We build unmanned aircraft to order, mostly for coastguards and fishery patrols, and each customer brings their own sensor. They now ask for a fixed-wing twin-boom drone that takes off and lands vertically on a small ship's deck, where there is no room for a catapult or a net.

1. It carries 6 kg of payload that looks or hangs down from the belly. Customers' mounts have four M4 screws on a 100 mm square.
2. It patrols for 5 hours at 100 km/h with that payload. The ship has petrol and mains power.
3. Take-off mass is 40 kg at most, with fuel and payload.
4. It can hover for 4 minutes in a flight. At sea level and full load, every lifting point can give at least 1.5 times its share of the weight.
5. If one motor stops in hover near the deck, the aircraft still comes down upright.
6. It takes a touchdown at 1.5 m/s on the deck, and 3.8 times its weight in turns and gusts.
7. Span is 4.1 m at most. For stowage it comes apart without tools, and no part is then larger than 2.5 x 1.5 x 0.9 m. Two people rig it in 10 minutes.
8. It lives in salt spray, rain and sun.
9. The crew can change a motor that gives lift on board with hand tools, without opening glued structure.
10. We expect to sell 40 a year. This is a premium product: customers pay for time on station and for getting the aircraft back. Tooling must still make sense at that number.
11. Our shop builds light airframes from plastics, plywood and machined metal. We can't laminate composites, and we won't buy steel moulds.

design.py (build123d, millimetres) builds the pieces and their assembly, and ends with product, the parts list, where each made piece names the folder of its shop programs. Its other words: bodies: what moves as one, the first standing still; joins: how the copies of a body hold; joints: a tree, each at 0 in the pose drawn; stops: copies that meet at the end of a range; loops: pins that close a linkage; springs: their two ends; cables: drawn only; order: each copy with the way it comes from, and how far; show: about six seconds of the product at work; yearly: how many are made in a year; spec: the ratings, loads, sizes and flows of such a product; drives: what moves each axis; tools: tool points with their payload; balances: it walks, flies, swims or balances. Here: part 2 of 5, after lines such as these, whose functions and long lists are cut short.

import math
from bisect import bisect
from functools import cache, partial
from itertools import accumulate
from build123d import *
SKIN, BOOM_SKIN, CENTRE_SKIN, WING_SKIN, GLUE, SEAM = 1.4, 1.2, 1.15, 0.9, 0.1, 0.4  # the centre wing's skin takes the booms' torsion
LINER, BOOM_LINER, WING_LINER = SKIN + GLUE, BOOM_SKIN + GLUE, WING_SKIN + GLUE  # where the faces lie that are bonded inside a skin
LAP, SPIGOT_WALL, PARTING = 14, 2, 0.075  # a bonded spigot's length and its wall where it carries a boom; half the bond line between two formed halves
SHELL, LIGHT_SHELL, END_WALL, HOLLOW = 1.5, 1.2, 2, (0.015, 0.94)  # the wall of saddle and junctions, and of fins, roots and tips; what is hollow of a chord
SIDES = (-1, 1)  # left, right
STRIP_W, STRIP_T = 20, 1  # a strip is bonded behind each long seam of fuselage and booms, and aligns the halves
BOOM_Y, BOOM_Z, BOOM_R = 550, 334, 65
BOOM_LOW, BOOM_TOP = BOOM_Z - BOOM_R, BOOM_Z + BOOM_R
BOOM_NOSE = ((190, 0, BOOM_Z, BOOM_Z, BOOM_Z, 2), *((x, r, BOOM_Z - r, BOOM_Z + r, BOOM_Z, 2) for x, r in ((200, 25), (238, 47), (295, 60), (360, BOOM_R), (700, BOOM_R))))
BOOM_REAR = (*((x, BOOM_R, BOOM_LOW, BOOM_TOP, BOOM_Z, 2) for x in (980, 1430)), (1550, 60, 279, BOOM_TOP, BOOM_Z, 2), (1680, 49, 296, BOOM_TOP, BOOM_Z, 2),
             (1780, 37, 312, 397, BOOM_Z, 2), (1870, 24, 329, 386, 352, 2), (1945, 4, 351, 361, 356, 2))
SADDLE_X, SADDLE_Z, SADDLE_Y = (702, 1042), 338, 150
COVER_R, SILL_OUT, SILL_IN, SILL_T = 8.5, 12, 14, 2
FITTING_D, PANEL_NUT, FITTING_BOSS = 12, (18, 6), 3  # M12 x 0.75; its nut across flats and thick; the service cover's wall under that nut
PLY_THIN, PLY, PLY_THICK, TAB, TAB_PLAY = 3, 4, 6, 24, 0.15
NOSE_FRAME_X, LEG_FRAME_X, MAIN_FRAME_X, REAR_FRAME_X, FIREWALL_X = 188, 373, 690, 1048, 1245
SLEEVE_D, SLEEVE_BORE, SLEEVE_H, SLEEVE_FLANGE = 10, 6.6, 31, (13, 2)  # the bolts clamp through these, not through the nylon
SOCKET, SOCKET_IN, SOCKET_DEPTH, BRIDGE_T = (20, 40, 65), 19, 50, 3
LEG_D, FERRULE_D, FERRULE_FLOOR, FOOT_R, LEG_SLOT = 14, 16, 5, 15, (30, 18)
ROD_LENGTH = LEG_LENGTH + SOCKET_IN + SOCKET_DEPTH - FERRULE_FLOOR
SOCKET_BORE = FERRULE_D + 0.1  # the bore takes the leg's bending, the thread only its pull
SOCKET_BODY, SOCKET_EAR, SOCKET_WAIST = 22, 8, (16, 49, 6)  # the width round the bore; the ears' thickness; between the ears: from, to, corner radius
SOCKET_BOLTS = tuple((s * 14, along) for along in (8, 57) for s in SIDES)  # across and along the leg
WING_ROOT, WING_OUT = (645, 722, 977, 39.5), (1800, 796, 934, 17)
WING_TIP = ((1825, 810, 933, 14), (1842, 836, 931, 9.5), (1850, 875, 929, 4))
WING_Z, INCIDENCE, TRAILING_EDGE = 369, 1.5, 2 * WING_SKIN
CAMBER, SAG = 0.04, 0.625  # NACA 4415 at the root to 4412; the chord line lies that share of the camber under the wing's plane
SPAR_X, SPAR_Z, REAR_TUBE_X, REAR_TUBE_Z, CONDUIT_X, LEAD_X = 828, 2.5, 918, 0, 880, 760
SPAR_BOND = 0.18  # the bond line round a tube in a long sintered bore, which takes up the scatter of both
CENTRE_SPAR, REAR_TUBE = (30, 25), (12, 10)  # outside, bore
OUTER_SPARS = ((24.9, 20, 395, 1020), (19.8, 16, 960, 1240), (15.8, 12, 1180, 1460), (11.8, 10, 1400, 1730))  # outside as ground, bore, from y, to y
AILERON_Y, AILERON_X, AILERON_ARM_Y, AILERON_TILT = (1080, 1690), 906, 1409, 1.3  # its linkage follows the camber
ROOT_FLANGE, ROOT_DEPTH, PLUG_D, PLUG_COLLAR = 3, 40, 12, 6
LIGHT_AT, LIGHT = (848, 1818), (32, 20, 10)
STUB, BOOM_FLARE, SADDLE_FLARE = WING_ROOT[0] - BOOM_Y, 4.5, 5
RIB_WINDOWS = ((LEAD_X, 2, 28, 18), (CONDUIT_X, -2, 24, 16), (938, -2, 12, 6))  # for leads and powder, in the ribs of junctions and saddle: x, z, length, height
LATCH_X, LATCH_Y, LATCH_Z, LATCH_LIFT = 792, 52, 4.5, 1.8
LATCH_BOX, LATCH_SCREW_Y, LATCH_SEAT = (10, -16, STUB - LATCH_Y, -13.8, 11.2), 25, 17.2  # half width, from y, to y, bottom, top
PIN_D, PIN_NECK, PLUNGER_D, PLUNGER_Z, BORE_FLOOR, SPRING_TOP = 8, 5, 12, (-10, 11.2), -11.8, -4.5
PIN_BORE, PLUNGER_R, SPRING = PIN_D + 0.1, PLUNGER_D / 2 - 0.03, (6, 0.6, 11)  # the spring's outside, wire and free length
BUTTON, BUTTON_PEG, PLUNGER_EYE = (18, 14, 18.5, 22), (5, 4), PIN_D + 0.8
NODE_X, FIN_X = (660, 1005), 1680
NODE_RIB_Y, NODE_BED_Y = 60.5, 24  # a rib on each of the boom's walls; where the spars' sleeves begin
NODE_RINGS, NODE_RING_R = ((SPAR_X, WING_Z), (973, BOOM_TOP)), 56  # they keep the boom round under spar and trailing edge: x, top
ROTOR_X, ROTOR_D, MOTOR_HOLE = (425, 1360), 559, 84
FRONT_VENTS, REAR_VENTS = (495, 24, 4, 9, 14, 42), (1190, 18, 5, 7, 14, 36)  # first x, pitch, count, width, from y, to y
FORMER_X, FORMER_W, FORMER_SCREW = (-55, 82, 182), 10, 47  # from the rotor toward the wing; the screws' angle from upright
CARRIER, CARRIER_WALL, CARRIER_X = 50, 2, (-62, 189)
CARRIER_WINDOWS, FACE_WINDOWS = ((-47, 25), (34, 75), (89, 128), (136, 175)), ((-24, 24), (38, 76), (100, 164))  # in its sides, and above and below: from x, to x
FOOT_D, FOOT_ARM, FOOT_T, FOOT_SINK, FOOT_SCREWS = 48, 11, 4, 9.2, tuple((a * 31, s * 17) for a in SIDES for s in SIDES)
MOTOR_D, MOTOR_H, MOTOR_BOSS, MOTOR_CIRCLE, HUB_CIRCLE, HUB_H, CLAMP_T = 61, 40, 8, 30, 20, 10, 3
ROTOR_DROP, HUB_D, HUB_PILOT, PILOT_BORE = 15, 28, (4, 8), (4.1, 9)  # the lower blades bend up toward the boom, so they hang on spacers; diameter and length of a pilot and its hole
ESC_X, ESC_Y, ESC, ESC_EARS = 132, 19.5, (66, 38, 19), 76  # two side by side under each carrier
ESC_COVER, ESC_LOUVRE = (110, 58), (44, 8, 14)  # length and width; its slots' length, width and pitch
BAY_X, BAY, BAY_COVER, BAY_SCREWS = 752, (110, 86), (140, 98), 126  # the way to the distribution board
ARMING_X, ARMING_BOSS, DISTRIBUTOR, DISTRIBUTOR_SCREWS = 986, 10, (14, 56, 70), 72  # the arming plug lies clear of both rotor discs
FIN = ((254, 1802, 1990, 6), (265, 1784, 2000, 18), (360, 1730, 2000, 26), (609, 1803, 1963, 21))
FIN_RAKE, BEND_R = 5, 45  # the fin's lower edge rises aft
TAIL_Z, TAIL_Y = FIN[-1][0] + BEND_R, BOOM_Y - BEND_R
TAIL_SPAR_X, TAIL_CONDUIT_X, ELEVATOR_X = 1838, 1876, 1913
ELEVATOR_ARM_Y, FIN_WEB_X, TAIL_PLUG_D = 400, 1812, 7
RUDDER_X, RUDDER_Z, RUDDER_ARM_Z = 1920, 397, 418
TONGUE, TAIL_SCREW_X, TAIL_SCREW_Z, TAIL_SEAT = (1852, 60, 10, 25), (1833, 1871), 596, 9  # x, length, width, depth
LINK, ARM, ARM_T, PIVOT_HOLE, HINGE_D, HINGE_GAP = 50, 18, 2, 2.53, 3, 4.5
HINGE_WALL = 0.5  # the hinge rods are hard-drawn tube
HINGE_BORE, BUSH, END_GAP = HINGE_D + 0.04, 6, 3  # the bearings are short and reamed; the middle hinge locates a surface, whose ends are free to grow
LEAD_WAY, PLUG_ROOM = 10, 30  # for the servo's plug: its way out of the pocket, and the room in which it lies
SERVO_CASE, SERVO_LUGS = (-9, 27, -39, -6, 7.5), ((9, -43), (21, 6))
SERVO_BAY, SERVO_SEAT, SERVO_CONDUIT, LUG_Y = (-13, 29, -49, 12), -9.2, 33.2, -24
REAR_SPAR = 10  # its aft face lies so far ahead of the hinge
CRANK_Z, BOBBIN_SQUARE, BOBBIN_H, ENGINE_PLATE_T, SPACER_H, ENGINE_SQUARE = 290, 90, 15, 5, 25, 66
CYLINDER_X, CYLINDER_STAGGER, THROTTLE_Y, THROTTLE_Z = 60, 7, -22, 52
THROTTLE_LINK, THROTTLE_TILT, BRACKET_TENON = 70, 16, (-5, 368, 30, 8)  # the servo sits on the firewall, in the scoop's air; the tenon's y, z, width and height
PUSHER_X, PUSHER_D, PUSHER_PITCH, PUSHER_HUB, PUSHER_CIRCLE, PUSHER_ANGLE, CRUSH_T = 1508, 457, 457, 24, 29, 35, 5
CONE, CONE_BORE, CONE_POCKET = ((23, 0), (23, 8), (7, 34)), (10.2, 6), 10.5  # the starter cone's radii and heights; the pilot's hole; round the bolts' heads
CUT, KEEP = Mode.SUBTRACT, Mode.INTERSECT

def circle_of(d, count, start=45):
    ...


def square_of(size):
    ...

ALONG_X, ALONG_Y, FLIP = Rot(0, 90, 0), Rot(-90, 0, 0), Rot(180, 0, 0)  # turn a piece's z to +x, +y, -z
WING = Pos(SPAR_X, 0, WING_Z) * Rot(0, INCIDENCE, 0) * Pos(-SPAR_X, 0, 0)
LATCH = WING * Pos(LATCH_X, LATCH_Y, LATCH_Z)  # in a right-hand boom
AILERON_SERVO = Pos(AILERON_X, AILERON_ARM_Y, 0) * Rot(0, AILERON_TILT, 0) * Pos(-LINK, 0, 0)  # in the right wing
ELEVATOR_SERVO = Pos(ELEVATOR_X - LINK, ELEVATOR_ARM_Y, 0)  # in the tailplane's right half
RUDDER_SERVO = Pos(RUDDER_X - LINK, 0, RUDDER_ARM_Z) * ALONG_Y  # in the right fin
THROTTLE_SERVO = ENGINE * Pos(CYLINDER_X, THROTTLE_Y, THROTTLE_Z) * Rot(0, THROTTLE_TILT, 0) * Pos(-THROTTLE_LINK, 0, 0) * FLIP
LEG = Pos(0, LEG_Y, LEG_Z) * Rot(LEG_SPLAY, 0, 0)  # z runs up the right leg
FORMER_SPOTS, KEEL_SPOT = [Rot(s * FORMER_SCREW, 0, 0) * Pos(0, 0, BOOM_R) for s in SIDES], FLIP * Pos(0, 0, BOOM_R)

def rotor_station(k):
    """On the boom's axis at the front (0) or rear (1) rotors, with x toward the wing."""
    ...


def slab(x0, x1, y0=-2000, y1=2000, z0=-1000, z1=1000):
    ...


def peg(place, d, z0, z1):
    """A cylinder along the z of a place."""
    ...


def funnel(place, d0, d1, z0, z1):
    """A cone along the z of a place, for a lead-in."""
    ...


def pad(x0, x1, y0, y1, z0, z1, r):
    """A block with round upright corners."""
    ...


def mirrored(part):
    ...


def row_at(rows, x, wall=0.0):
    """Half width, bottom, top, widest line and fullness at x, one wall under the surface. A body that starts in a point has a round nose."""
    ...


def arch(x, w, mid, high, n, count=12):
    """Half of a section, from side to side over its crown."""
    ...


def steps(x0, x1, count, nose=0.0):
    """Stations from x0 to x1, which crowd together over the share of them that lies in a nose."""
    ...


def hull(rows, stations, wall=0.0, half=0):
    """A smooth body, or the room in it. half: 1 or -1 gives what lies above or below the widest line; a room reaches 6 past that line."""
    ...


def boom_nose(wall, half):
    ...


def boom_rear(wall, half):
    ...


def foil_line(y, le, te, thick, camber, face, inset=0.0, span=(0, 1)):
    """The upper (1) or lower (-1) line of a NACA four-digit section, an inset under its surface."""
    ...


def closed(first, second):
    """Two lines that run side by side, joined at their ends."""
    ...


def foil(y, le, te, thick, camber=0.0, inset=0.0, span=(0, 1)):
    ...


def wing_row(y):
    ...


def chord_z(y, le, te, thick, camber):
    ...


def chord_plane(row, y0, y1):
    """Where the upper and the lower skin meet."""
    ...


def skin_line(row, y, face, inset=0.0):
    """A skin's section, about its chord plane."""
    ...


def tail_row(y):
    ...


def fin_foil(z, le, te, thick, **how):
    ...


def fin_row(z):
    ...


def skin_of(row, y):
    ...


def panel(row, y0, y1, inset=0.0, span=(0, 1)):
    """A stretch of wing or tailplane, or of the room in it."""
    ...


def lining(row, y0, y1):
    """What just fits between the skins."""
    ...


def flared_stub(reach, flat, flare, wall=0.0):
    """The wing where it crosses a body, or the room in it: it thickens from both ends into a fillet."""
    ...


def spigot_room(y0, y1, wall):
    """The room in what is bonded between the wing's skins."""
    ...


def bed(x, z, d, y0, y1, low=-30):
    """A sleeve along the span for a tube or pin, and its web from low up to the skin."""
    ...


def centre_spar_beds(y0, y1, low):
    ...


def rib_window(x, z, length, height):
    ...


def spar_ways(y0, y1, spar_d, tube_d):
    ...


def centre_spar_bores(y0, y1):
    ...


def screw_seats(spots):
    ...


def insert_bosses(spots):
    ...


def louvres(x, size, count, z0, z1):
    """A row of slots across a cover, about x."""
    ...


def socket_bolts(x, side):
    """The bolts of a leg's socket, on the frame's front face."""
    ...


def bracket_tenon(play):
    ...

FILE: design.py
# ---------------------------------------------------------------- landing legs and the wing bolts' sleeves
def make_leg_socket():
    (start, end, r), flanks = SOCKET_WAIST, [sorted((s * SOCKET_BODY / 2, s * SOCKET[1])) for s in SIDES]
    with BuildPart() as socket:
        with BuildSketch():
            Rectangle(*SOCKET[:2])
            Circle(5, mode=CUT)  # M10
        extrude(amount=SOCKET[2])
        add(peg(Pos(), SOCKET_BORE, 0, SOCKET_DEPTH), mode=CUT)
        add([slab(SOCKET_EAR - SOCKET[0] / 2, SOCKET[0], *ys) for ys in flanks], mode=CUT)
        add([ALONG_X * pad(-end, -start, *ys, -SOCKET[0], SOCKET[0], r) for ys in flanks], mode=CUT)
        add([peg(Pos(0, across, along) * ALONG_X, 5, -SOCKET[0], SOCKET[0]) for across, along in SOCKET_BOLTS], mode=CUT)  # M5
    return socket.part


def make_leg_bridge():
    """It joins two sockets, so that their moments meet in it and the frame takes only the weight."""
    corner = lambda along, across: tuple((LEG * Pos(0, across * SOCKET[1] / 2, SOCKET_IN + along * SOCKET[2])).position)[1:]
    half = [corner(0.6, -1), corner(0, -1), corner(0, 1), corner(1, 1)]
    with BuildPart() as bridge:
        with BuildSketch(Plane.YZ):
            Polygon(*half, *((-y, z) for y, z in reversed(half)), align=None)
        extrude(amount=BRIDGE_T)
        add([peg(p, 5.1, -20, 0) for s in SIDES for p in socket_bolts(SOCKET[0] / 2 + BRIDGE_T, s)], mode=CUT)
    return bridge.part


def turned(*profile):
    """A round piece from the (radius, z) corners of its half section."""
    with BuildPart() as piece:
        with BuildSketch(Plane.XZ):
            Polygon(*profile, align=None)
        revolve(axis=Axis.Z)
    return piece.part


SLEEVE_PROFILE = ((SLEEVE_D / 2 - 0.3, 0), (SLEEVE_D / 2, 0.3), *((d / 2, SLEEVE_H - SLEEVE_FLANGE[1]) for d in (SLEEVE_D, SLEEVE_FLANGE[0])), (SLEEVE_FLANGE[0] / 2, SLEEVE_H))


def make_bolt_sleeve():
    return turned((SLEEVE_BORE / 2, 0), *SLEEVE_PROFILE, (SLEEVE_BORE / 2, SLEEVE_H))


PLUG_PROFILE = ((FERRULE_D / 2, -SOCKET_DEPTH), (FERRULE_D / 2, -0.5), (FERRULE_D / 2 - 0.5, 0), (3.9, 0), (3.9, 3), (5, 3), (5, 14), (4, 15))  # ferrule, relief, M10
FERRULE_BORE = LEG_D + 2 * GLUE


def make_leg_plug():
    return turned((0, -FERRULE_FLOOR), (FERRULE_BORE / 2, -FERRULE_FLOOR), (FERRULE_BORE / 2, -SOCKET_DEPTH), *PLUG_PROFILE, (0, PLUG_PROFILE[-1][1]))


def tube(outside, bore, length):
    with BuildPart() as piece:
        with BuildSketch():
            Circle(outside / 2)
            if bore:
                Circle(bore / 2, mode=CUT)
        extrude(amount=length)
    return piece.part


def led_in(outside, bore, length, edge=0.4):
    """A tube or rod whose ends are chamfered."""
    r = outside / 2
    return turned((bore / 2, 0), (r - edge, 0), (r, edge), (r, length - edge), (r - edge, length), (bore / 2, length))


def make_leg():
    return led_in(LEG_D, 0, ROD_LENGTH)


def make_leg_foot():
    with BuildPart() as foot:
        Sphere(FOOT_R)
        add(peg(Pos(), LEG_D + 6, 0, 28))
        add(peg(Pos(), FERRULE_BORE, 0, 28), mode=CUT)
    return foot.part


# ---------------------------------------------------------------- wing
def skin(row, y0, y1, face):
    """An upper (1) or lower (-1) skin, which ends a bond line short of the chord plane and of its neighbours."""
    band = Solid.make_loft([closed(skin_line(row, y, face), skin_line(row, y, face, skin_of(row, y0))) for y in (y0 + GLUE, y1 - GLUE)], ruled=True)
    return band & slab(0, 2100, -2000, 2000, *sorted((face * PARTING, face * 100)))


def servo_opening(servo):
    x0, x1, y0, y1 = SERVO_BAY
    return servo * pad(x0 - SEAM, x1 + SEAM, y0 - SEAM, y1 + SEAM, -20, 1, 3 + SEAM)


CENTRE_CHORD, OUTER_CHORD = chord_plane(wing_row, 0, WING_ROOT[0]), chord_plane(wing_row, WING_ROOT[0], WING_OUT[0])
AILERON_OPENING = Pos((OUTER_CHORD.inverse() * AILERON_SERVO * Pos(0, 0, SERVO_SEAT)).position) * Pos(0, 0, -SERVO_SEAT)  # in the lower skin


def centre_skin(face):
    with BuildPart() as sheet:
        add(skin(wing_row, 0, BOOM_Y - STUB - SADDLE_Y, face))
    return sheet.part


def make_centre_upper_skin():
    return centre_skin(1)


def make_centre_lower_skin():
    return centre_skin(-1)


@cache
def outer_skin(face):
    with BuildPart() as sheet:
        add(skin(wing_row, WING_ROOT[0] + ROOT_FLANGE, AILERON_Y[1], face))
        add(slab(AILERON_X - HINGE_GAP, 1100, y0=AILERON_Y[0]), mode=CUT)
        if face < 0:
            add(servo_opening(AILERON_OPENING), mode=CUT)
    return sheet.part


def make_right_upper_skin():
    return outer_skin(1)


def make_right_lower_skin():
    return outer_skin(-1)


def make_left_upper_skin():
    return mirrored(outer_skin(1))


def make_left_lower_skin():
    return mirrored(outer_skin(-1))


def rib(row, y, thickness, end_x, holes):
    """A rib from y = 0 to its thickness, with the section that the wing has at y. holes: x, z, diameter."""
    with BuildPart() as web:
        extrude(Face(foil(0, *row(y)[1:], WING_LINER, (0, 0.9))), amount=thickness, dir=(0, 1, 0))
        add(slab(0, end_x), mode=KEEP)
        add([peg(Pos(x, 0, z) * ALONG_Y, d, -1, thickness + 1) for x, z, d in holes], mode=CUT)
    return web.part


def make_hinge_rib():
    return rib(wing_row, AILERON_Y[0], PLY_THICK, 1000, [(SPAR_X, SPAR_Z, OUTER_SPARS[1][0] + 2 * GLUE), (CONDUIT_X, SPAR_Z, 14), (790, 1, 16), (AILERON_X, 0, HINGE_D + GLUE)])


# Cores of rigid closed-cell foam, 60 kg/m3, are bonded to both skins, behind the leading edge's seam too: the skins can't buckle on them in a turn or in the sun. They space and clock the ribs
# Each has: its sections, from y, to y, its aft edge, its channels for spars, leads and lightness (x, z, width at each end; open below), and its servo's bay (from x, from y, to y)
CORE_R = 6
CORES = {
    "centre": (wing_row, SADDLE_Y + LAP + GLUE, BOOM_Y - STUB - LAP - GLUE, 950,
               ((LEAD_X, -1, 18, 18), (791, 1, 28, 28), (SPAR_X, SPAR_Z, 30.2, 30.2), (858, 4, 16, 16), (CONDUIT_X, 1, 14, 14), (899, 1, 12, 12), (REAR_TUBE_X, REAR_TUBE_Z, 12.2, 12.2)), None),
    "inner": (wing_row, WING_ROOT[0] + ROOT_DEPTH + GLUE, AILERON_Y[0] - PLY_THICK - GLUE, 935,
              ((771, -4, 22, 14), (799, 2, 20, 20), (SPAR_X, SPAR_Z, 25.1, 25.1), (857, 1, 20, 20), (CONDUIT_X, 1, 12, 12), (AILERON_X, -1, 8, 8)), None),
    "outer": (wing_row, AILERON_Y[0] + GLUE, AILERON_Y[1] - LAP - GLUE, AILERON_X - REAR_SPAR - PLY_THIN - GLUE, ((SPAR_X, SPAR_Z, 23, 12.1), (CONDUIT_X, -1, 8, 8)),
              (AILERON_X - LINK - 15.5, AILERON_ARM_Y - 53 - PLUG_ROOM, AILERON_ARM_Y + 16 + PLUG_ROOM)),
    "tail": (tail_row, PLY_THICK / 2 + GLUE, TAIL_Y - LAP - GLUE, ELEVATOR_X - REAR_SPAR - PLY_THIN - GLUE, ((TAIL_SPAR_X, 0, 12.2, 12.2), (TAIL_CONDUIT_X, 0, 8, 8)),
             (ELEVATOR_X - LINK - 15.5, ELEVATOR_ARM_Y - 53 - 2 * PLUG_ROOM, ELEVATOR_ARM_Y + 16 + PLUG_ROOM)),
}


def channel(x, z, width, y):
    r = width / 2
    rim = [(x + r, y, z), (x + r, y, -30), (x - r, y, -30), (x - r, y, z)]
    return Wire([Edge.make_three_point_arc(rim[-1], (x, y, z + r), rim[0]), *map(Edge.make_line, rim, rim[1:])])


@cache
def core(name):
    row, y0, y1, end_x, channels, bay = CORES[name]
    with BuildPart() as foam:
        add(lining(row, y0, y1))
        add(slab(0, end_x), mode=KEEP)
        add([Solid.make_loft([channel(x, z, w0, y0), channel(x, z, w1, y1)], ruled=True) for x, z, w0, w1 in channels], mode=CUT)
        if bay:
            add(pad(bay[0], end_x + 20, *bay[1:], -30, 30, CORE_R), mode=CUT)
    return foam.part


def make_centre_core():
    return core("centre")


def make_right_inner_core():
    return core("inner")


def make_left_inner_core():
    return mirrored(core("inner"))


def make_right_outer_core():
    return core("outer")


def make_left_outer_core():
    return mirrored(core("outer"))


def make_tail_core():
    return core("tail")


def heights(row, y, x, inset=0.0):
    """z of the lower and the upper surface at x."""
    def on(line):
        low, high = 0, 1
        for _ in range(24):
            low, high = ((low + high) / 2, high) if (line @ ((low + high) / 2)).X < x else (low, (low + high) / 2)
        return (line @ low).Z
    return [on(foil_line(*row(y), face, inset)) for face in (-1, 1)]


def rear_spar(row, y0, y1, hinge_x, lug_y, lug_z):
    x = hinge_x - REAR_SPAR
    (low0, high0), (low1, high1) = (heights(row, y, x, WING_LINER) for y in (y0, y1))
    with BuildPart() as strip:
        with BuildSketch(Plane.YZ.offset(x - PLY_THIN)):
            Polygon((y0, low0), (y1, low1), (y1, high1), (y0, high0), align=None)
            with Locations((lug_y, lug_z)):
                Rectangle(6 + 2 * GLUE, 7 + 2 * GLUE, mode=CUT)
        extrude(amount=PLY_THIN, dir=(1, 0, 0))
    return strip.part


def make_wing_rear_spar():
    return rear_spar(wing_row, *AILERON_Y, AILERON_X, AILERON_ARM_Y + LUG_Y, 0)


@cache
def make_right_wing_root():
    y0 = WING_ROOT[0]
    y1 = y0 + ROOT_DEPTH
    beds = [part for held in ((LATCH_X, LATCH_Z, PIN_D), (SPAR_X, SPAR_Z, OUTER_SPARS[0][0]), (REAR_TUBE_X, REAR_TUBE_Z, REAR_TUBE[1])) for part in bed(*held, y0, y1 + 2)]
    with BuildPart() as root:
        add(panel(wing_row, y0, y0 + ROOT_FLANGE))
        add(lining(wing_row, y0 + 1, y1))
        add(spigot_room(y0 + END_WALL, y1 + 1, LIGHT_SHELL).cut(*beds, peg(Pos(CONDUIT_X, 0, SPAR_Z) * ALONG_Y, PLUG_D + 2 * SHELL, y0, y0 + PLUG_COLLAR)), mode=CUT)
        add([*spar_ways(y0, y1, OUTER_SPARS[0][0] + 2 * SPAR_BOND, REAR_TUBE[1] + 2 * GLUE), peg(Pos(AILERON_X, 0, 0) * ALONG_Y, HINGE_D + 0.6, y0, y0 + 5)], mode=CUT)
        add([peg(Pos(LATCH_X, 0, LATCH_Z) * ALONG_Y, PIN_D + 2 * GLUE, y0, y1), peg(Pos(CONDUIT_X, 0, SPAR_Z) * ALONG_Y, PLUG_D, y0, y1)], mode=CUT)
    return root.part


def make_left_wing_root():
    return mirrored(make_right_wing_root())


LIGHT_SEAT = 7  # the lamp's seat above the wing's plane
TIP_ROOM_Y = 1832  # beyond it the tip is solid


@cache
def make_right_wing_tip():
    y0, (spar_d, _, _, spar_end) = AILERON_Y[1], OUTER_SPARS[-1]
    spigot_end, rod = AILERON_X - REAR_SPAR - PLY_THIN - GLUE, Pos(AILERON_X, 0, 0) * ALONG_Y
    rows = (*map(wing_row, (y0, 1735, 1772, WING_OUT[0])), *((*r, CAMBER) for r in WING_TIP))
    lamp = lambda grow, z0: Pos(*LIGHT_AT) * pad(-LIGHT[0] / 2 - grow, LIGHT[0] / 2 + grow, -LIGHT[1] / 2 - grow, LIGHT[1] / 2 + grow, z0, 20, LIGHT[1] / 2)
    spar_bed = bed(SPAR_X, SPAR_Z, spar_d, y0 - LAP - 2, spar_end + END_WALL)
    room = Solid.make_loft([foil(*r, min(LIGHT_SHELL, r[3] / 8), HOLLOW) for r in rows]) & slab(0, 2000, y0 + END_WALL, TIP_ROOM_Y)
    with BuildPart() as tip:
        add(Solid.make_loft([foil(*r) for r in rows]))
        add(lining(lambda y: (y, *wing_row(y0)[1:]), y0 - LAP, y0 + 1) & slab(0, spigot_end))
        add(room.cut(*spar_bed, lamp(SHELL, LIGHT_SEAT - SHELL), slab(AILERON_X - 3, AILERON_X + 3, y0, y0 + 12)), mode=CUT)
        add(panel(wing_row, y0 - LAP - 1, y0 + END_WALL + 1, WING_LINER + LIGHT_SHELL, (0.04, 0.68)).cut(*spar_bed), mode=CUT)
        add(peg(Pos(SPAR_X, 0, SPAR_Z) * ALONG_Y, spar_d + 2 * GLUE, y0 - LAP - 1, spar_end + 0.5), mode=CUT)
        add(peg(rod, HINGE_D + 0.2, y0 - 1, y0 + 10.5), mode=CUT)
        add([lamp(0.2, LIGHT_SEAT), peg(Pos(*LIGHT_AT), 7, 2, 10)], mode=CUT)
    return tip.part


def make_left_wing_tip():
    return mirrored(make_right_wing_tip())


DOWEL_PROFILE = ((3.95, 0), (4.95, 3), (4.95, 2 * ROOT_DEPTH - 0.5), (4.45, 2 * ROOT_DEPTH))


def make_wing_dowel():
    return turned((0, 0), *DOWEL_PROFILE, (0, DOWEL_PROFILE[-1][1]))


# ---------------------------------------------------------------- wing latch
def make_latch_housing():
    w, y0, y1, z0, z1 = LATCH_BOX
    with BuildPart() as housing:
        add(slab(-w, w, y0, y1, z0, z1))
        add([peg(Pos(), PLUNGER_D, BORE_FLOOR, z1), peg(ALONG_Y, PIN_BORE, y0, y1)], mode=CUT)
        add(peg(Pos(0, LATCH_SCREW_Y), 4, 0, z1), mode=CUT)  # M4
    return housing.part


def make_latch_plunger():
    z0, z1 = PLUNGER_Z
    r, seat_r, peg_r = PLUNGER_R, (SPRING[0] + 1) / 2, BUTTON_PEG[0] / 2
    with BuildPart() as plunger:
        add(turned((0, SPRING_TOP), (seat_r, SPRING_TOP), (seat_r, z0), (r - 0.3, z0), (r, z0 + 0.3), (r, z1), (peg_r, z1), (peg_r, z1 - BUTTON_PEG[1]), (0, z1 - BUTTON_PEG[1])))
        add(peg(Pos(0, 0, LATCH_LIFT) * ALONG_Y, PLUNGER_EYE, -r - 1, r + 1), mode=CUT)
    return plunger.part


PIN_R, NECK, PIN_GROOVES = PIN_D / 2, PLUNGER_D / 2 + 0.3, ((55, 58, 3.3), (68, 71, 3.3))
PIN_PROFILE = ((1.5, -15), (PIN_R, -9), (PIN_R, -NECK), (PIN_NECK / 2, -NECK), (PIN_NECK / 2, NECK), (PIN_R, NECK),
               *(p for z0, z1, r in PIN_GROOVES for p in ((PIN_R, z0), (r, z0), (r, z1), (PIN_R, z1))), (PIN_R, 80.5), (3.5, 81))  # cone, head, neck, two glue grooves


def make_latch_pin():
    return turned((0, PIN_PROFILE[0][1]), *PIN_PROFILE, (0, PIN_PROFILE[-1][1]))


def make_latch_spring():
    return tube(SPRING[0], SPRING[0] - 2 * SPRING[1], SPRING_TOP - BORE_FLOOR)


def make_latch_button():
    length, width, z0, z1 = BUTTON
    with BuildPart() as button:
        add(pad(-length / 2, length / 2, -width / 2, width / 2, z0, z1, 3))
        fillet(button.edges().group_by(Axis.Z)[-1], 1)
        add(peg(Pos(), BUTTON_PEG[0] - GLUE, PLUNGER_Z[1] - BUTTON_PEG[1], z0))
    return button.part


# ---------------------------------------------------------------- booms
def vent_places(vents):
    """Centre x, centre y, length and width of each cooling slot."""
    first, pitch, count, width, y0, y1 = vents
    return [(first + k * pitch, s * (y0 + y1) / 2, y1 - y0, width) for k in range(count) for s in SIDES]

def former_screws(k):
    return [rotor_station(k) * Pos(x, 0, 0) * p for x in FORMER_X[1:] for p in FORMER_SPOTS]


def controller_opening(grow):
    """In a rotor station, under its controllers."""
    length, width = ESC_COVER
    return pad(ESC_X - length / 2 - grow, ESC_X + length / 2 + grow, -width / 2 - grow, width / 2 + grow, -BOOM_R - 5, -BOOM_R / 2, COVER_R + grow)


def boom_shell(k, half):
    body, x0, x1 = (boom_rear, NODE_X[1], FIN_X) if k else (boom_nose, 0, NODE_X[0])
    with BuildPart() as shell:
        add(body(0, half) & slab(x0 + GLUE, x1 - GLUE))
        add(body(BOOM_SKIN, half), mode=CUT)
        with BuildSketch(Plane.XY.offset(BOOM_Z)):
            with Locations((ROTOR_X[k], 0)):
                Circle(MOTOR_HOLE / 2)
            for x, y, length, width in vent_places(REAR_VENTS if k else FRONT_VENTS) if half > 0 else ():
                with Locations((x, y)):
                    SlotOverall(length, width, rotation=90)
        extrude(amount=half * 2 * BOOM_R, mode=CUT)
        add([peg(p, 3.2, -4, 1) for p in former_screws(k)] if half > 0 else rotor_station(k) * controller_opening(SEAM), mode=CUT)
    return shell.part


def make_front_upper_shell():
    return boom_shell(0, 1)


def make_front_lower_shell():
    return boom_shell(0, -1)


def make_rear_upper_shell():
    return boom_shell(1, 1)


def make_rear_lower_shell():
    return boom_shell(1, -1)


ESC_COVER_SPOTS = [Pos(x, 0, 0) * KEEL_SPOT for x in FORMER_X[1:]]


def make_controller_cover():
    """The air that enters by the slots above leaves through it."""
    with BuildPart() as lid:
        add(peg(ALONG_X, 2 * BOOM_R, 0, 2 * ESC_X) & controller_opening(0))
        add(peg(ALONG_X, 2 * (BOOM_R - BOOM_SKIN), 0, 2 * ESC_X), mode=CUT)
        louvres(ESC_X, ESC_LOUVRE, 5, -BOOM_R - 5, 0)
        screw_seats(ESC_COVER_SPOTS)
    return lid.part


def seam_strips(x0, x1):
    """Behind both seams of a boom's straight stretch, about its axis."""
    r = BOOM_R - BOOM_LINER
    return (peg(ALONG_X, 2 * r, x0, x1).cut(peg(ALONG_X, 2 * (r - STRIP_T), x0, x1)) & slab(x0, x1, z0=-STRIP_W / 2, z1=STRIP_W / 2)).solids()


CAGE_END = NODE_X[0] - LAP - GLUE - ROTOR_X[0]


def make_boom_former():
    """Three rings, which the strips behind the boom's seams join. The carrier slides in up to two stops."""
    r, rings = BOOM_R - BOOM_LINER, [Plane.YZ.offset(x) for x in FORMER_X]
    screws, half = [Pos(x, 0, 0) * p for x in FORMER_X[1:] for p in FORMER_SPOTS], CARRIER / 2 + 2 * GLUE
    with BuildPart() as former:
        add([peg(ALONG_X, 2 * r, x - FORMER_W / 2, x + FORMER_W / 2) for x in FORMER_X])
        add(peg(ALONG_X, 2 * (r - SHELL), FORMER_X[0] - FORMER_W, CAGE_END), mode=CUT)
        with BuildSketch(*rings):
            Rectangle(2 * (half + END_WALL), 2 * (half + END_WALL))
        extrude(amount=FORMER_W / 2, both=True)
        with BuildSketch(*rings):
            Circle(r - 1)
            with PolarLocations(44, 4):
                Ellipse(14, 22, mode=CUT)
        extrude(amount=SHELL / 2, both=True)
        add([*seam_strips(FORMER_X[0], CAGE_END), *(peg(p, 8, -13, -LINER - 0.6) for p in screws)])
        add([slab(FORMER_X[-1], CARRIER_X[1] + 2, *sorted((s * (half - 3), s * (half + END_WALL))), -10, 10) for s in SIDES])
        add([peg(p, 2.3, -14, 0) for p in screws], mode=CUT)
        insert_bosses(ESC_COVER_SPOTS)
        add(slab(*CARRIER_X, -half, half, -half, half), mode=CUT)
        for x in FORMER_X:
            with BuildSketch(Plane.YZ.offset(x - FORMER_W / 2)):
                Rectangle(2 * half + 1.6, 2 * half + 1.6)
            extrude(amount=1.5, taper=30, mode=CUT)
    return former.part


def make_root_strip():
    with BuildPart() as strip:
        add(seam_strips(NODE_X[1] + LAP + GLUE, ROTOR_X[1] - CAGE_END - GLUE)[0])
    return strip.part


def seam_level(x0, x1):
    return slab(x0, x1, z0=BOOM_Z - STRIP_W / 2, z1=BOOM_Z + STRIP_W / 2)


def make_nose_strip():
    """Both sides' strips, joined in front by a web."""
    x0, x1 = BOOM_NOSE[1][0], ROTOR_X[0] + FORMER_X[0] - FORMER_W / 2 - GLUE
    outer, inner = ([(x, row_at(BOOM_NOSE, x, depth)[0]) for x in steps(start, x1, 16, nose=0.3)] for start, depth in ((x0, BOOM_LINER), (x0 + STRIP_T + 0.2, BOOM_LINER + STRIP_T + 0.2)))
    with BuildPart() as strip:
        with BuildSketch(Plane.XZ.shift_origin((0, 0, BOOM_Z))):
            with BuildLine():
                Spline(*outer)
                Line(outer[-1], inner[-1])
                Spline(*inner)
                Polyline(inner[0], (inner[0][0], 0), (x0, 0), outer[0])
            make_face()
        revolve(axis=Axis((0, 0, BOOM_Z), (1, 0, 0)))
        add(seam_level(0, x1), mode=KEEP)
    return strip.part


def make_tail_strip():
    """Both sides' strips, on a ring."""
    x0, x1 = ROTOR_X[1] - FORMER_X[0] + FORMER_W / 2 + GLUE, FIN_X - LAP - GLUE
    with BuildPart() as strip:
        add(boom_rear(BOOM_LINER, 0) & seam_level(x0, x1).fuse(slab((x0 + x1 - FORMER_W) / 2, (x0 + x1 + FORMER_W) / 2)))
        add(boom_rear(BOOM_LINER + STRIP_T + 0.2, 0), mode=CUT)
    return strip.part


ESC_SCREWS = tuple((ESC_X + a * ESC_EARS / 2, s * ESC_Y) for s in SIDES for a in SIDES)
CARRIER_HOLES = (*FOOT_SCREWS, *ESC_SCREWS)  # in both faces, so that either may lie below
CARRIER_WINDOW_H, FACE_WINDOW_W, CARRIER_WINDOW_R = 34, 32, 10
CARRIER_NUT = (3, 4.2, 6.3, 1.5)  # self-clinching nuts M3: thread, hole, outside, height


def make_motor_carrier():
    with BuildPart() as carrier:
        with BuildSketch(Plane.YZ.offset(CARRIER_X[0])):
            Rectangle(CARRIER, CARRIER)
            Rectangle(CARRIER - 2 * CARRIER_WALL, CARRIER - 2 * CARRIER_WALL, mode=CUT)
        extrude(amount=CARRIER_X[1] - CARRIER_X[0])
        with BuildSketch(Plane.XZ):
            for x0, x1 in CARRIER_WINDOWS:
                with Locations(((x0 + x1) / 2, 0)):
                    RectangleRounded(x1 - x0, CARRIER_WINDOW_H, CARRIER_WINDOW_R)
        extrude(amount=CARRIER, both=True, mode=CUT)
        with BuildSketch():
            for x0, x1 in FACE_WINDOWS:
                with Locations(((x0 + x1) / 2, 0)):
                    RectangleRounded(x1 - x0, FACE_WINDOW_W, CARRIER_WINDOW_R)
            with Locations(*CARRIER_HOLES):
                Circle(CARRIER_NUT[1] / 2)
        extrude(amount=CARRIER, both=True, mode=CUT)
    return carrier.part


def make_motor_foot():
    with BuildPart() as foot:
        with BuildSketch() as outline:
            Circle(FOOT_D / 2)
            for screw in FOOT_SCREWS[:2]:
                SlotCenterPoint((0, 0), screw, FOOT_ARM)
            fillet([v for v in outline.vertices() if v.Y and abs(Vector(v).length - FOOT_D / 2) < 1e-3], 3)
            Circle(6, mode=CUT)
            with Locations(*FOOT_SCREWS):
                Circle(1.7, mode=CUT)
        extrude(amount=FOOT_T)
        with Locations(*(p * FLIP for p in circle_of(MOTOR_CIRCLE, 4))):
            CounterSinkHole(2.25, FOOT_SINK / 2, counter_sink_angle=90)
    return foot.part


def make_rotor_clamp():
    with BuildPart() as clamp:
        with BuildSketch():
            Circle(15)
            Circle(2.25, mode=CUT)
            with Locations(*circle_of(HUB_CIRCLE, 4)):
                Circle(1.7, mode=CUT)
        extrude(amount=CLAMP_T)
    return clamp.part


SPACER_PROFILE = ((HUB_D / 2, 0), (HUB_D / 2, ROTOR_DROP), (HUB_PILOT[0] / 2, ROTOR_DROP), (HUB_PILOT[0] / 2, ROTOR_DROP + HUB_PILOT[1] - 0.4), (HUB_PILOT[0] / 2 - 0.4, ROTOR_DROP + HUB_PILOT[1]))


def make_rotor_spacer():
    """It sits on the motor's pilot, and has the same pilot for the rotor."""
    bore, depth = PILOT_BORE
    with BuildPart() as spacer:
        add(turned((0, depth), (bore / 2, depth), (bore / 2, 0), *SPACER_PROFILE, (0, SPACER_PROFILE[-1][1])))
        add([peg(p, 3.2, 0, ROTOR_DROP) for p in circle_of(HUB_CIRCLE, 4)], mode=CUT)
    return spacer.part


BOOM_AXIS = Pos(0, 0, BOOM_Z) * ALONG_X
BAY_SPOTS = [Pos(BAY_X + s * BAY_SCREWS / 2, 0, BOOM_LOW) * FLIP for s in SIDES]
BULKHEAD_X = NODE_X[0] - LAP
DISTRIBUTOR_X = BULKHEAD_X + 10  # it faces the junction's cover
DISTRIBUTOR_SPOTS = [Pos(DISTRIBUTOR_X + 2, s * DISTRIBUTOR_SCREWS / 2, BOOM_Z) * ALONG_X for s in SIDES]


def boom_wall(outer, inner, x0, x1):
    return peg(BOOM_AXIS, 2 * (BOOM_R - outer), x0, x1).cut(peg(BOOM_AXIS, 2 * (BOOM_R - inner), x0, x1))


def bay_prism(size, grow):
    return pad(BAY_X - size[0] / 2 - grow, BAY_X + size[0] / 2 + grow, -size[1] / 2 - grow, size[1] / 2 + grow, BOOM_LOW - 5, BOOM_Z - 20, 5 + grow)


@cache
def make_right_junction():
    (x0, x1), (w, y0, y1, z0, z1) = NODE_X, LATCH_BOX
    neck, end, rod_end = 4 - STUB, STUB - END_WALL, AILERON_ROD[0] - BOOM_Y - 0.5
    hanging, standing = ([WING * part for s in SIDES for part in centre_spar_beds(*sorted((s * NODE_BED_Y, s * (STUB + LAP + 2))), low)] for low in (0, -30))
    latch_pocket = LATCH * slab(-w - SHELL, w + SHELL, y0 - SHELL, y1, z0 - SHELL, 40)
    ribs = [WING * slab(0, 2000, s * NODE_RIB_Y - SHELL / 2, s * NODE_RIB_Y + SHELL / 2, -30, 50).cut(*(rib_window(*window) for window in RIB_WINDOWS)) for s in SIDES]
    rings = [slab(x - SHELL / 2, x + SHELL / 2, z1=top).cut(peg(BOOM_AXIS, 2 * NODE_RING_R, x0, x1)) for x, top in NODE_RINGS]
    collars = [peg(WING * Pos(x, 0, z) * ALONG_Y, d + 2 * SHELL, y, STUB) for x, z, d, y in ((CONDUIT_X, SPAR_Z, PLUG_D, STUB - PLUG_COLLAR), (AILERON_X, 0, HINGE_D + 3, rod_end - SHELL))]
    with BuildPart() as node:
        add(peg(BOOM_AXIS, 2 * BOOM_R, x0, x1))
        add(WING * flared_stub(STUB, 30, BOOM_FLARE))
        add(WING * lining(wing_row, -STUB - LAP, -STUB + 1))
        # the rooms, which leave the spars' sleeves, the latch's pocket, the ribs and the rings
        add(peg(BOOM_AXIS * Rot(0, 0, 90), 2 * (BOOM_R - SHELL), x0, x1).cut(*hanging, latch_pocket, *rings), mode=CUT)
        add((WING * flared_stub(STUB, 30, BOOM_FLARE, SHELL) & slab(0, 2000, neck, end)).cut(*standing, latch_pocket, *ribs, *collars), mode=CUT)
        add((WING * spigot_room(-STUB - LAP - 1, neck + 1, SPIGOT_WALL)).cut(*standing), mode=CUT)
        # spigots for the shells, and the bulkhead that carries the distribution board
        add([boom_wall(BOOM_LINER, BOOM_LINER + SPIGOT_WALL, a, b) for a, b in ((BULKHEAD_X, x0 + 4), (x1 - 4, x1 + LAP))])
        add([peg(BOOM_AXIS, 2 * (BOOM_R - 2), BULKHEAD_X, BULKHEAD_X + 2), *(peg(p, 8, -11, -2) for p in DISTRIBUTOR_SPOTS)])
        add([Pos(0, 0, BOOM_Z) * ALONG_X * pad(-45, 45, -26, 26, BULKHEAD_X - 1, BULKHEAD_X + 3, 20), *(peg(p, 2.3, -13, 0) for p in DISTRIBUTOR_SPOTS)], mode=CUT)
        # bores for the spars, the latch and the wing's socket
        add([WING * s for s in (*centre_spar_bores(-STUB - LAP - 1, STUB + 1), peg(Pos(AILERON_X, 0, 0) * ALONG_Y, HINGE_D + 1, rod_end, STUB + 1))], mode=CUT)
        add([LATCH * slab(-w - GLUE, w + GLUE, y0, y1 + 1, z0 - 2 * GLUE, z1), peg(WING * Pos(CONDUIT_X, 0, SPAR_Z) * ALONG_Y, PLUG_D, 80, STUB + 1),
             LATCH * pad(-BUTTON[0] / 2 - 0.3, BUTTON[0] / 2 + 0.3, -BUTTON[1] / 2 - 0.3, BUTTON[1] / 2 + 0.3, BUTTON[2] - LATCH_LIFT - 0.6, 30, 3.3),
             peg(LATCH * Pos(0, LATCH_SCREW_Y), 8.2, LATCH_SEAT, 30)], mode=CUT)
        add([peg(LATCH, 5.6, 0, 30), peg(LATCH * Pos(0, LATCH_SCREW_Y), 4.5, 0, 30)], mode=CUT)
        # ledge, recess and opening for the cover; boss for the arming plug
        add([boom_wall(1, LINER + SILL_T, x0, x1) & bay_prism(BAY_COVER, 5), peg(Pos(ARMING_X, 0), 21, BOOM_LOW + 1.4, BOOM_LOW + ARMING_BOSS)])
        add(boom_wall(-5, LINER, x0, x1) & bay_prism(BAY_COVER, SEAM), mode=CUT)
        add([bay_prism(BAY, 0), peg(Pos(ARMING_X, 0), FITTING_D, BOOM_LOW - 1, BOOM_LOW + ARMING_BOSS + 1)], mode=CUT)
        insert_bosses(BAY_SPOTS)
    return node.part


def make_left_junction():
    return mirrored(make_right_junction())


def make_junction_cover():
    with BuildPart() as lid:
        add(boom_wall(0, SKIN, *NODE_X) & bay_prism(BAY_COVER, 0))
        screw_seats(BAY_SPOTS)
    return lid.part


# ---------------------------------------------------------------- tail
def servo_pocket(servo, h=SERVO_CASE[4]):
    """Room for a servo, its arm and its cover, with pilot holes for its two screws and a way for its plug."""
    x0, x1, y0, y1, _ = SERVO_CASE
    add(servo_opening(servo), mode=CUT)
    add(servo * slab(x0 - 0.3, x1 + 0.3, y0 - 0.3, y1 + 0.3, 0, h + 0.2), mode=CUT)
    add(servo * slab(-6, 6, y1, 6, 0, 5.5), mode=CUT)
    add([peg(servo * Pos(*at), 1.7, 0, h + 0.1) for at in SERVO_LUGS], mode=CUT)
    add(peg(servo * Pos(21, 0, 0) * ALONG_Y, LEAD_WAY, -60, y0), mode=CUT)


TAIL_SPOTS = [Pos(x, -TAIL_SEAT, TAIL_SCREW_Z) * Rot(90, 0, 0) for x in TAIL_SCREW_X]  # on the right fin's inner face


def tongue(play):
    x, length, width, depth = TONGUE
    return pad(x - length / 2 - play, x + length / 2 + play, -width / 2 - play, width / 2 + play, FIN[-1][0] - depth - play, FIN[-1][0], 3 + play)


@cache
def make_right_fin():
    top, rake = FIN[-1][0], lambda z: Pos(1900, 0, z) * Rot(0, -FIN_RAKE, 0) * Pos(-1900, 0, -z)
    web_x, (socket_x, length, _, depth), inside = FIN_WEB_X, TONGUE, {"inset": LIGHT_SHELL, "span": HOLLOW}
    cove = lambda grow, *ends: Solid.make_loft([Wire.make_circle(heights(lambda y: (y, *fin_row(z)[1:], 0), 0, RUDDER_X)[1] + grow, Plane((RUDDER_X, 0, z))) for z in ends])
    floor = [(2 * a + b) / 3 for a, b in zip(*FIN[:2])]
    room = Solid.make_loft([*(rake(r[0]) * fin_foil(*r, **inside) for r in (floor, FIN[1])), *(fin_foil(*r, **inside) for r in (FIN[2], fin_row(top - END_WALL)))], ruled=True)
    # it leaves the rudder's post and bearing, the servo's frame, the spar web and the tailplane's socket
    room = room.cut(slab(RUDDER_X - HINGE_GAP - SHELL, 2100, z0=RUDDER_Z - SHELL), cove(0.8 + SHELL, RUDDER_Z - 14, top), RUDDER_SERVO * slab(-15, 31, -53, 14),
                    slab(web_x + 0.4, web_x + 1.6, z0=380, z1=top - depth - END_WALL), slab(web_x + 0.4, socket_x + length / 2 + 3, z0=top - depth - END_WALL))
    with BuildPart() as fin:
        add(Solid.make_loft([*(rake(r[0]) * fin_foil(*r) for r in FIN[:2]), *(fin_foil(*r) for r in FIN[2:])], ruled=True))
        add(hull(BOOM_REAR, steps(FIN_X, BOOM_REAR[-1][0], 10)))
        add(boom_rear(BOOM_LINER, 0) & slab(FIN_X - LAP, FIN_X + 1))
        add(room, mode=CUT)
        add(hull(BOOM_REAR, steps(FIN_X + 4, RUDDER_X - 10, 10), SHELL), mode=CUT)
        add(hull(BOOM_REAR, steps(FIN_X - LAP - 1, FIN_X + 5, 3), BOOM_LINER + SPIGOT_WALL), mode=CUT)
        # a web across the tail cone, open for the cables
        add(hull(BOOM_REAR, (web_x, web_x + 2), 1).cut(peg(Pos(0, 0, 352) * ALONG_X, 40, web_x, web_x + 2)))
        # the rudder's cove and bearing
        add(slab(RUDDER_X - HINGE_GAP, 2100, z0=RUDDER_Z), mode=CUT)
        add(cove(0.8, RUDDER_Z, top + 1), mode=CUT)
        add(peg(Pos(RUDDER_X, 0), HINGE_D + 0.1, RUDDER_Z - 12, RUDDER_Z), mode=CUT)
        servo_pocket(RUDDER_SERVO)
        # socket for the tailplane
        add([tongue(0.2), *(peg(p, 8.2, 0, 5) for p in TAIL_SPOTS)], mode=CUT)
        add([peg(Pos(TONGUE[0], 0), TAIL_PLUG_D, top - 40, top), *(peg(p, 4.5, -TAIL_SEAT, 1) for p in TAIL_SPOTS)], mode=CUT)
    return fin.part


def make_left_fin():
    return mirrored(make_right_fin())


@cache
def make_right_tail_bend():
    top = FIN[-1][0]
    axis, level = Axis((0, -BEND_R, top), (1, 0, 0)), Pos(0, -BEND_R, TAIL_Z)
    rod_bosses = [slab(ELEVATOR_X - 4.5, ELEVATOR_X + 4.5, -BEND_R, 0, TAIL_Z - 14, TAIL_Z + 20), slab(RUDDER_X - 3, RUDDER_X + 3, -20, 20, top, top + 9)]
    with BuildPart() as bend:
        revolve(Face(fin_foil(*FIN[-1])), axis, 90)
        add(level * lining(tail_row, -LAP, 0) & slab(0, ELEVATOR_X - REAR_SPAR - PLY_THIN - GLUE))
        add(tongue(0))
        add(Solid.revolve(Face(fin_foil(*FIN[-1], inset=SHELL, span=HOLLOW)), 82, axis).rotate(axis, 4).cut(*rod_bosses), mode=CUT)
        add(level * panel(tail_row, -LAP - 1, 0, WING_LINER + SHELL, (0.03, 0.58)).cut(*bed(TAIL_SPAR_X, 0, REAR_TUBE[0], -LAP - 2, 1)), mode=CUT)
        add([peg(level * Pos(TAIL_SPAR_X, 0) * ALONG_Y, REAR_TUBE[0] + 2 * GLUE, -LAP, 6), peg(level * Pos(TAIL_CONDUIT_X, 0) * ALONG_Y, 10, -LAP, 6),
             peg(level * Pos(ELEVATOR_X, 0) * ALONG_Y, HINGE_D + 0.2, 0, 8.5), peg(Pos(RUDDER_X, 0), HINGE_D + 0.2, top, top + 7.5),
             peg(Pos(TONGUE[0], 0), TAIL_PLUG_D, top - 40, top + 7), *(peg(p, 5, -TAIL_SEAT - 6, 0) for p in TAIL_SPOTS)], mode=CUT)
    return bend.part


ROD_STOP = Pos(ELEVATOR_X, -TAIL_Y - 16.5, TAIL_Z) * Rot(90, 0, 0)  # the insert whose set screw keeps the elevator rod in


def make_left_tail_bend():
    with BuildPart() as bend:
        mirror(make_right_tail_bend(), about=Plane.XZ)
        add(peg(Pos(0, BOOM_Y, 0) * ROD_STOP, 5, -8.5, 30), mode=CUT)
    return bend.part


def tail_skin(face):
    with BuildPart() as sheet:
        add(skin(tail_row, -TAIL_Y, TAIL_Y, face))
        add(slab(0, ELEVATOR_X - HINGE_GAP), mode=KEEP)
        if face < 0:
            opening = servo_opening(ELEVATOR_SERVO)
            add([opening, opening.mirror(Plane.XZ)], mode=CUT)
    return sheet.part


def make_tail_upper_skin():
    return tail_skin(1)


def make_tail_lower_skin():
    return tail_skin(-1)


def make_tail_centre_rib():
    return rib(tail_row, 0, PLY_THICK, 2100, [(TAIL_SPAR_X, 0, REAR_TUBE[0] + 2 * GLUE), (ELEVATOR_X, 0, HINGE_D + GLUE)])


def make_tail_rear_spar():
    return rear_spar(tail_row, PLY_THICK / 2, TAIL_Y, ELEVATOR_X, ELEVATOR_ARM_Y + LUG_Y, 0)


# ---------------------------------------------------------------- control surfaces and their linkage
def servo_frame(row, servo):
    hinge_x, y, _ = (servo * Pos(LINK, 0, 0)).position
    end, lug = hinge_x - REAR_SPAR - PLY_THIN, Pos(hinge_x, y + LUG_Y, 0) * ALONG_Y
    with BuildPart() as frame:
        add(lining(row, y - 53, y + 16))
        add(slab(hinge_x - LINK - 15, end), mode=KEEP)
        servo_pocket(servo, 20)  # the upper skin closes it
        add([slab(end - 1, hinge_x, y + LUG_Y - 3, y + LUG_Y + 3, -3.5, 3.5), peg(lug, 7, -3, 3)])  # the middle hinge
        add([peg(lug, HINGE_BORE, -3, 3), peg(servo * Pos(SERVO_CONDUIT, 0) * ALONG_Y, 4, -60, 20)], mode=CUT)
    return frame.part


@cache
def make_right_wing_servo_frame():
    return servo_frame(wing_row, AILERON_SERVO)


def make_left_wing_servo_frame():
    return mirrored(make_right_wing_servo_frame())


@cache
def make_right_tail_servo_frame():
    return servo_frame(tail_row, ELEVATOR_SERVO)


def make_left_tail_servo_frame():
    return mirrored(make_right_tail_servo_frame())


def blister(rows, grow):
    return Solid.make_loft([Wire([arch(x, w + grow, -10, -h - grow, 2.6, 6), *map(Edge.make_line, rim := [(x, -w - grow, -10), (x, w + grow, -10)], rim[1:])]) for x, w, h in rows])


@cache
def make_servo_cover():
    x0, x1, y0, y1 = SERVO_BAY
    floor = -SERVO_CASE[4] - 0.2
    rows = ((-36, 1.5, 4), (-25, 4, 9.5), (-14, 6, 13.5), (0, 6.8, 15), (15, 6.5, 14.5))  # x, half width, height
    with BuildPart() as lid:
        add(pad(x0, x1, y0, y1, -12, floor, 3))
        split(bisect_by=Plane((0, 0, -10.5), z_dir=(-0.05, 0, 1)), keep=Keep.TOP)
        add(blister(rows, 1.1).cut(slab(-50, x0 + 1, z0=-12.9)))  # the nose rides over the skin
        add([peg(Pos(*at), 5.6, floor - 0.5, -1) for at in SERVO_LUGS])
        add(blister((*rows[1:-1], (16, *rows[-1][1:])), 0).cut(slab(-50, x0 + 2, z0=-13.8)), mode=CUT)
        add([slab(x0 + 2, 15, -4.8, 4.8, -14, 0), slab(14, x1, -1.8, 1.8, -14, 0)], mode=CUT)
        add([peg(Pos(*at), 4.6, -14, SERVO_SEAT) for at in SERVO_LUGS], mode=CUT)
        add([peg(Pos(*at), 2.5, -14, 0) for at in SERVO_LUGS], mode=CUT)
    return lid.part


def make_mirrored_servo_cover():
    return mirrored(make_servo_cover())


def aileron_size(y):
    """Nose radius, chord and height of the trailing edge, about the hinge, at y from the horn."""
    low, high = heights(wing_row, AILERON_ARM_Y + y, AILERON_X)
    row = wing_row(AILERON_ARM_Y + y)
    chord = row[2] - AILERON_X
    return (high - low) / 2, chord, chord_z(*row) + chord * math.tan(math.radians(AILERON_TILT))


def elevator_size(y):
    return heights(tail_row, 0, ELEVATOR_X)[1], FIN[-1][2] - ELEVATOR_X, 0


def rudder_size(y):
    row = fin_row(RUDDER_ARM_Z - y)
    return heights(lambda y: (y, *row[1:], 0), 0, RUDDER_X)[1], row[2] - RUDDER_X, 0


def flap_body(size, y0, y1):
    def section(y):
        r, chord, z = size(y)
        rim = [(0, y, r), (chord, y, z + TRAILING_EDGE / 2), (chord, y, z - TRAILING_EDGE / 2), (0, y, -r)]
        return Wire([Edge.make_three_point_arc(rim[-1], (-r, y, 0), rim[0]), *map(Edge.make_line, rim, rim[1:])])
    return Solid.make_loft([section(y0), section(y1)], ruled=True)


def flap_room(size, y0, y1, wall=1.0, ahead=4):
    def section(y):
        r, chord, z = size(y)
        half = lambda x: r + (TRAILING_EDGE / 2 - r) * x / chord - wall
        return Wire.make_polygon([(x, y, z * x / chord + s * half(x)) for x, s in ((ahead, 1), (HOLLOW[1] * chord - ahead, 1), (HOLLOW[1] * chord - ahead, -1), (ahead, -1))])
    return Solid.make_loft([section(y0), section(y1)], ruled=True)


def hinge_way(size, y0, y1, bush0, bush1):
    """The rod bears only in a short bush at each end. Between them the nose is hollow and open to the room behind it, and funnels lead the rod on."""
    def section(y):
        r = size(y)[0] - 1.4
        rim = [(0, y, r), (5, y, r - 1), (5, y, 1 - r), (0, y, -r)]
        return Wire([Edge.make_three_point_arc(rim[-1], (-r, y, 0), rim[0]), *map(Edge.make_line, rim, rim[1:])])
    a, b = y0 + bush0, y1 - bush1
    add(Solid.make_loft([section(a + 2), section(b - 2)], ruled=True), mode=CUT)
    add([peg(ALONG_Y, HINGE_BORE, y0, y1), funnel(ALONG_Y, HINGE_BORE, 6, a, a + 2), funnel(ALONG_Y, 6, HINGE_BORE, b - 2, b)], mode=CUT)


HORN_ROOT = (6, 20, 1)  # from x, to x, top
JOINT_Y, HORN_BUSH = LUG_Y - 3.5, 5  # the long bush reaches so far past the horn


def horn_slot():
    return slab(HORN_ROOT[0] - GLUE, HORN_ROOT[1] + GLUE, -ARM_T / 2 - GLUE, ARM_T / 2 + GLUE, -20, HORN_ROOT[2])


def plain_flap(size, y0):
    """The length of a control surface that is bonded on the horn's length."""
    with BuildPart() as flap:
        add(flap_body(size, y0, JOINT_Y))
        add(flap_room(size, y0 - 1, JOINT_Y + 1), mode=CUT)
        hinge_way(size, y0, JOINT_Y, BUSH, BUSH)
    return flap.part


def horn_flap(size, y1):
    with BuildPart() as flap:
        add(flap_body(size, JOINT_Y, y1))
        add(flap_room(size, JOINT_Y - LAP, JOINT_Y + 1, 1 + GLUE, 4.6))
        add([flap_room(size, 6, y1 + 1), horn_slot()], mode=CUT)
        hinge_way(size, JOINT_Y, y1, HORN_BUSH - JOINT_Y, BUSH)
        add(slab(-20, 4.6, JOINT_Y, LUG_Y + 3.5), mode=CUT)
    return flap.part


@cache
def make_right_inner_aileron():
    return plain_flap(aileron_size, AILERON_Y[0] + END_GAP - AILERON_ARM_Y)


@cache
def make_right_outer_aileron():
    return horn_flap(aileron_size, AILERON_Y[1] - END_GAP - AILERON_ARM_Y)


def make_left_inner_aileron():
    return mirrored(make_right_inner_aileron())


def make_left_outer_aileron():
    return mirrored(make_right_outer_aileron())


def make_inner_elevator():
    return plain_flap(elevator_size, PLY_THICK / 2 + END_GAP - ELEVATOR_ARM_Y)


@cache
def make_right_outer_elevator():
    return horn_flap(elevator_size, TAIL_Y - END_GAP - ELEVATOR_ARM_Y)


def make_left_outer_elevator():
    return mirrored(make_right_outer_elevator())


@cache
def make_right_rudder():
    """It grows like its fin, and stands on a small boss."""
    y0, y1 = RUDDER_ARM_Z - FIN[-1][0] + END_GAP / 2, RUDDER_ARM_Z - RUDDER_Z - 0.2
    with BuildPart() as rudder:
        add([flap_body(rudder_size, y0, y1 - 1), peg(ALONG_Y, 7, y1 - 2, y1)])
        add([flap_room(rudder_size, y0 - 1, -6), horn_slot()], mode=CUT)
        hinge_way(rudder_size, y0, y1, BUSH, y1 + HORN_BUSH)
    return rudder.part


def make_left_rudder():
    return mirrored(make_right_rudder())


def make_horn():
    x0, x1, top = HORN_ROOT
    with BuildPart() as horn:
        with BuildSketch(Plane.XZ):
            with BuildLine():
                Polyline((-2.8, 2.1 - ARM), (x0, -8), (x0, top), (x1, top), (x1, -6), (2.1, -2.8 - ARM))
                ThreePointArc((2.1, -2.8 - ARM), (-2.1, -2.8 - ARM), (-2.8, 2.1 - ARM))
            make_face()
            with Locations((0, -ARM)):
                Circle(PIVOT_HOLE / 2, mode=CUT)
        extrude(amount=ARM_T / 2, both=True)
    return horn.part


# No hinge rod is bonded: a rudder's draws out with the tailplane off, an aileron's at the wing's root, and the elevators' past its set screw
AILERON_ROD = (WING_ROOT[0] - 6, AILERON_Y[1] + 10)
RUDDER_ROD = (RUDDER_Z - 12, FIN[-1][0] + 7)


def hinge_rod(length):
    return led_in(HINGE_D, HINGE_D - 2 * HINGE_WALL, length, HINGE_WALL / 2)


def make_aileron_rod():
    return hinge_rod(AILERON_ROD[1] - AILERON_ROD[0])


def make_elevator_rod():
    return hinge_rod(2 * (TAIL_Y + 8))


def make_rudder_rod():
    return hinge_rod(RUDDER_ROD[1] - RUDDER_ROD[0])


# ---------------------------------------------------------------- engine mount
ENGINE_PLATE, ENGINE_PLATE_R, ENGINE_PLATE_EYE, ENGINE_PLATE_BAR = 110, 10, 52, 11
SPACER = (12, 5.5)  # outside, bore


def make_engine_plate():
    with BuildPart() as plate:
        with BuildSketch(Plane.YZ):
            RectangleRounded(ENGINE_PLATE, ENGINE_PLATE, ENGINE_PLATE_R)
            with Locations((0, 0), *PolarLocations(ENGINE_PLATE_EYE + ENGINE_PLATE_BAR, 4).local_locations):
                RectangleRounded(ENGINE_PLATE_EYE, ENGINE_PLATE_EYE, ENGINE_PLATE_R, mode=CUT)
            with Locations(*square_of(BOBBIN_SQUARE), *square_of(ENGINE_SQUARE)):
                Circle(2.75, mode=CUT)
        extrude(amount=ENGINE_PLATE_T)
    return plate.part


def make_engine_spacer():
    return tube(*SPACER, SPACER_H)

def make_throttle_bracket():
    """A fork under the servo's lugs, on a foot with a tenon through the firewall."""
    (x0, x1, y0, y1, h), wall = SERVO_CASE, FIREWALL_X + PLY_THICK
    y, z, _, _ = BRACKET_TENON
    with BuildPart() as bracket:
        add(THROTTLE_SERVO * slab(-50, x1, y0 - 9, 11, 1, 9))
        add(THROTTLE_SERVO * slab(x0 - 0.5, x1, y0 - 0.5, y1 + 0.5), mode=CUT)
        add([THROTTLE_SERVO * slab(-6, 6, y1, 6, 0, 5.5), THROTTLE_SERVO * slab(-30, x0 - 6, y0 + 3, -2), *(peg(THROTTLE_SERVO * Pos(*at), 1.7, 0, 10) for at in SERVO_LUGS)], mode=CUT)
        add(slab(wall, 2000), mode=KEEP)
        add([slab(wall, wall + 3, y - 28, y + 31, z - 16, z + 12), bracket_tenon(0)])
    return bracket.part


def make_starter_cone():
    """It clamps the propeller, and takes the rubber cup of a hand-held starter."""
    bore, depth = CONE_BORE
    with BuildPart() as cone:
        add(turned((0, depth), (bore / 2, depth), (bore / 2, 0), *CONE, (0, CONE[-1][1])))
        add([peg(p, 5.5, 0, CRUSH_T) for p in circle_of(PUSHER_CIRCLE, 6, 30)], mode=CUT)
        add([peg(p, CONE_POCKET, CRUSH_T, CONE[-1][1]) for p in circle_of(PUSHER_CIRCLE, 6, 30)], mode=CUT)
    return cone.part


# ---------------------------------------------------------------- bought units
def cylinder_axis(side):
    return Pos(CYLINDER_X + side * CYLINDER_STAGGER, 0, 0) * Rot(-90 * side, 0, 0)
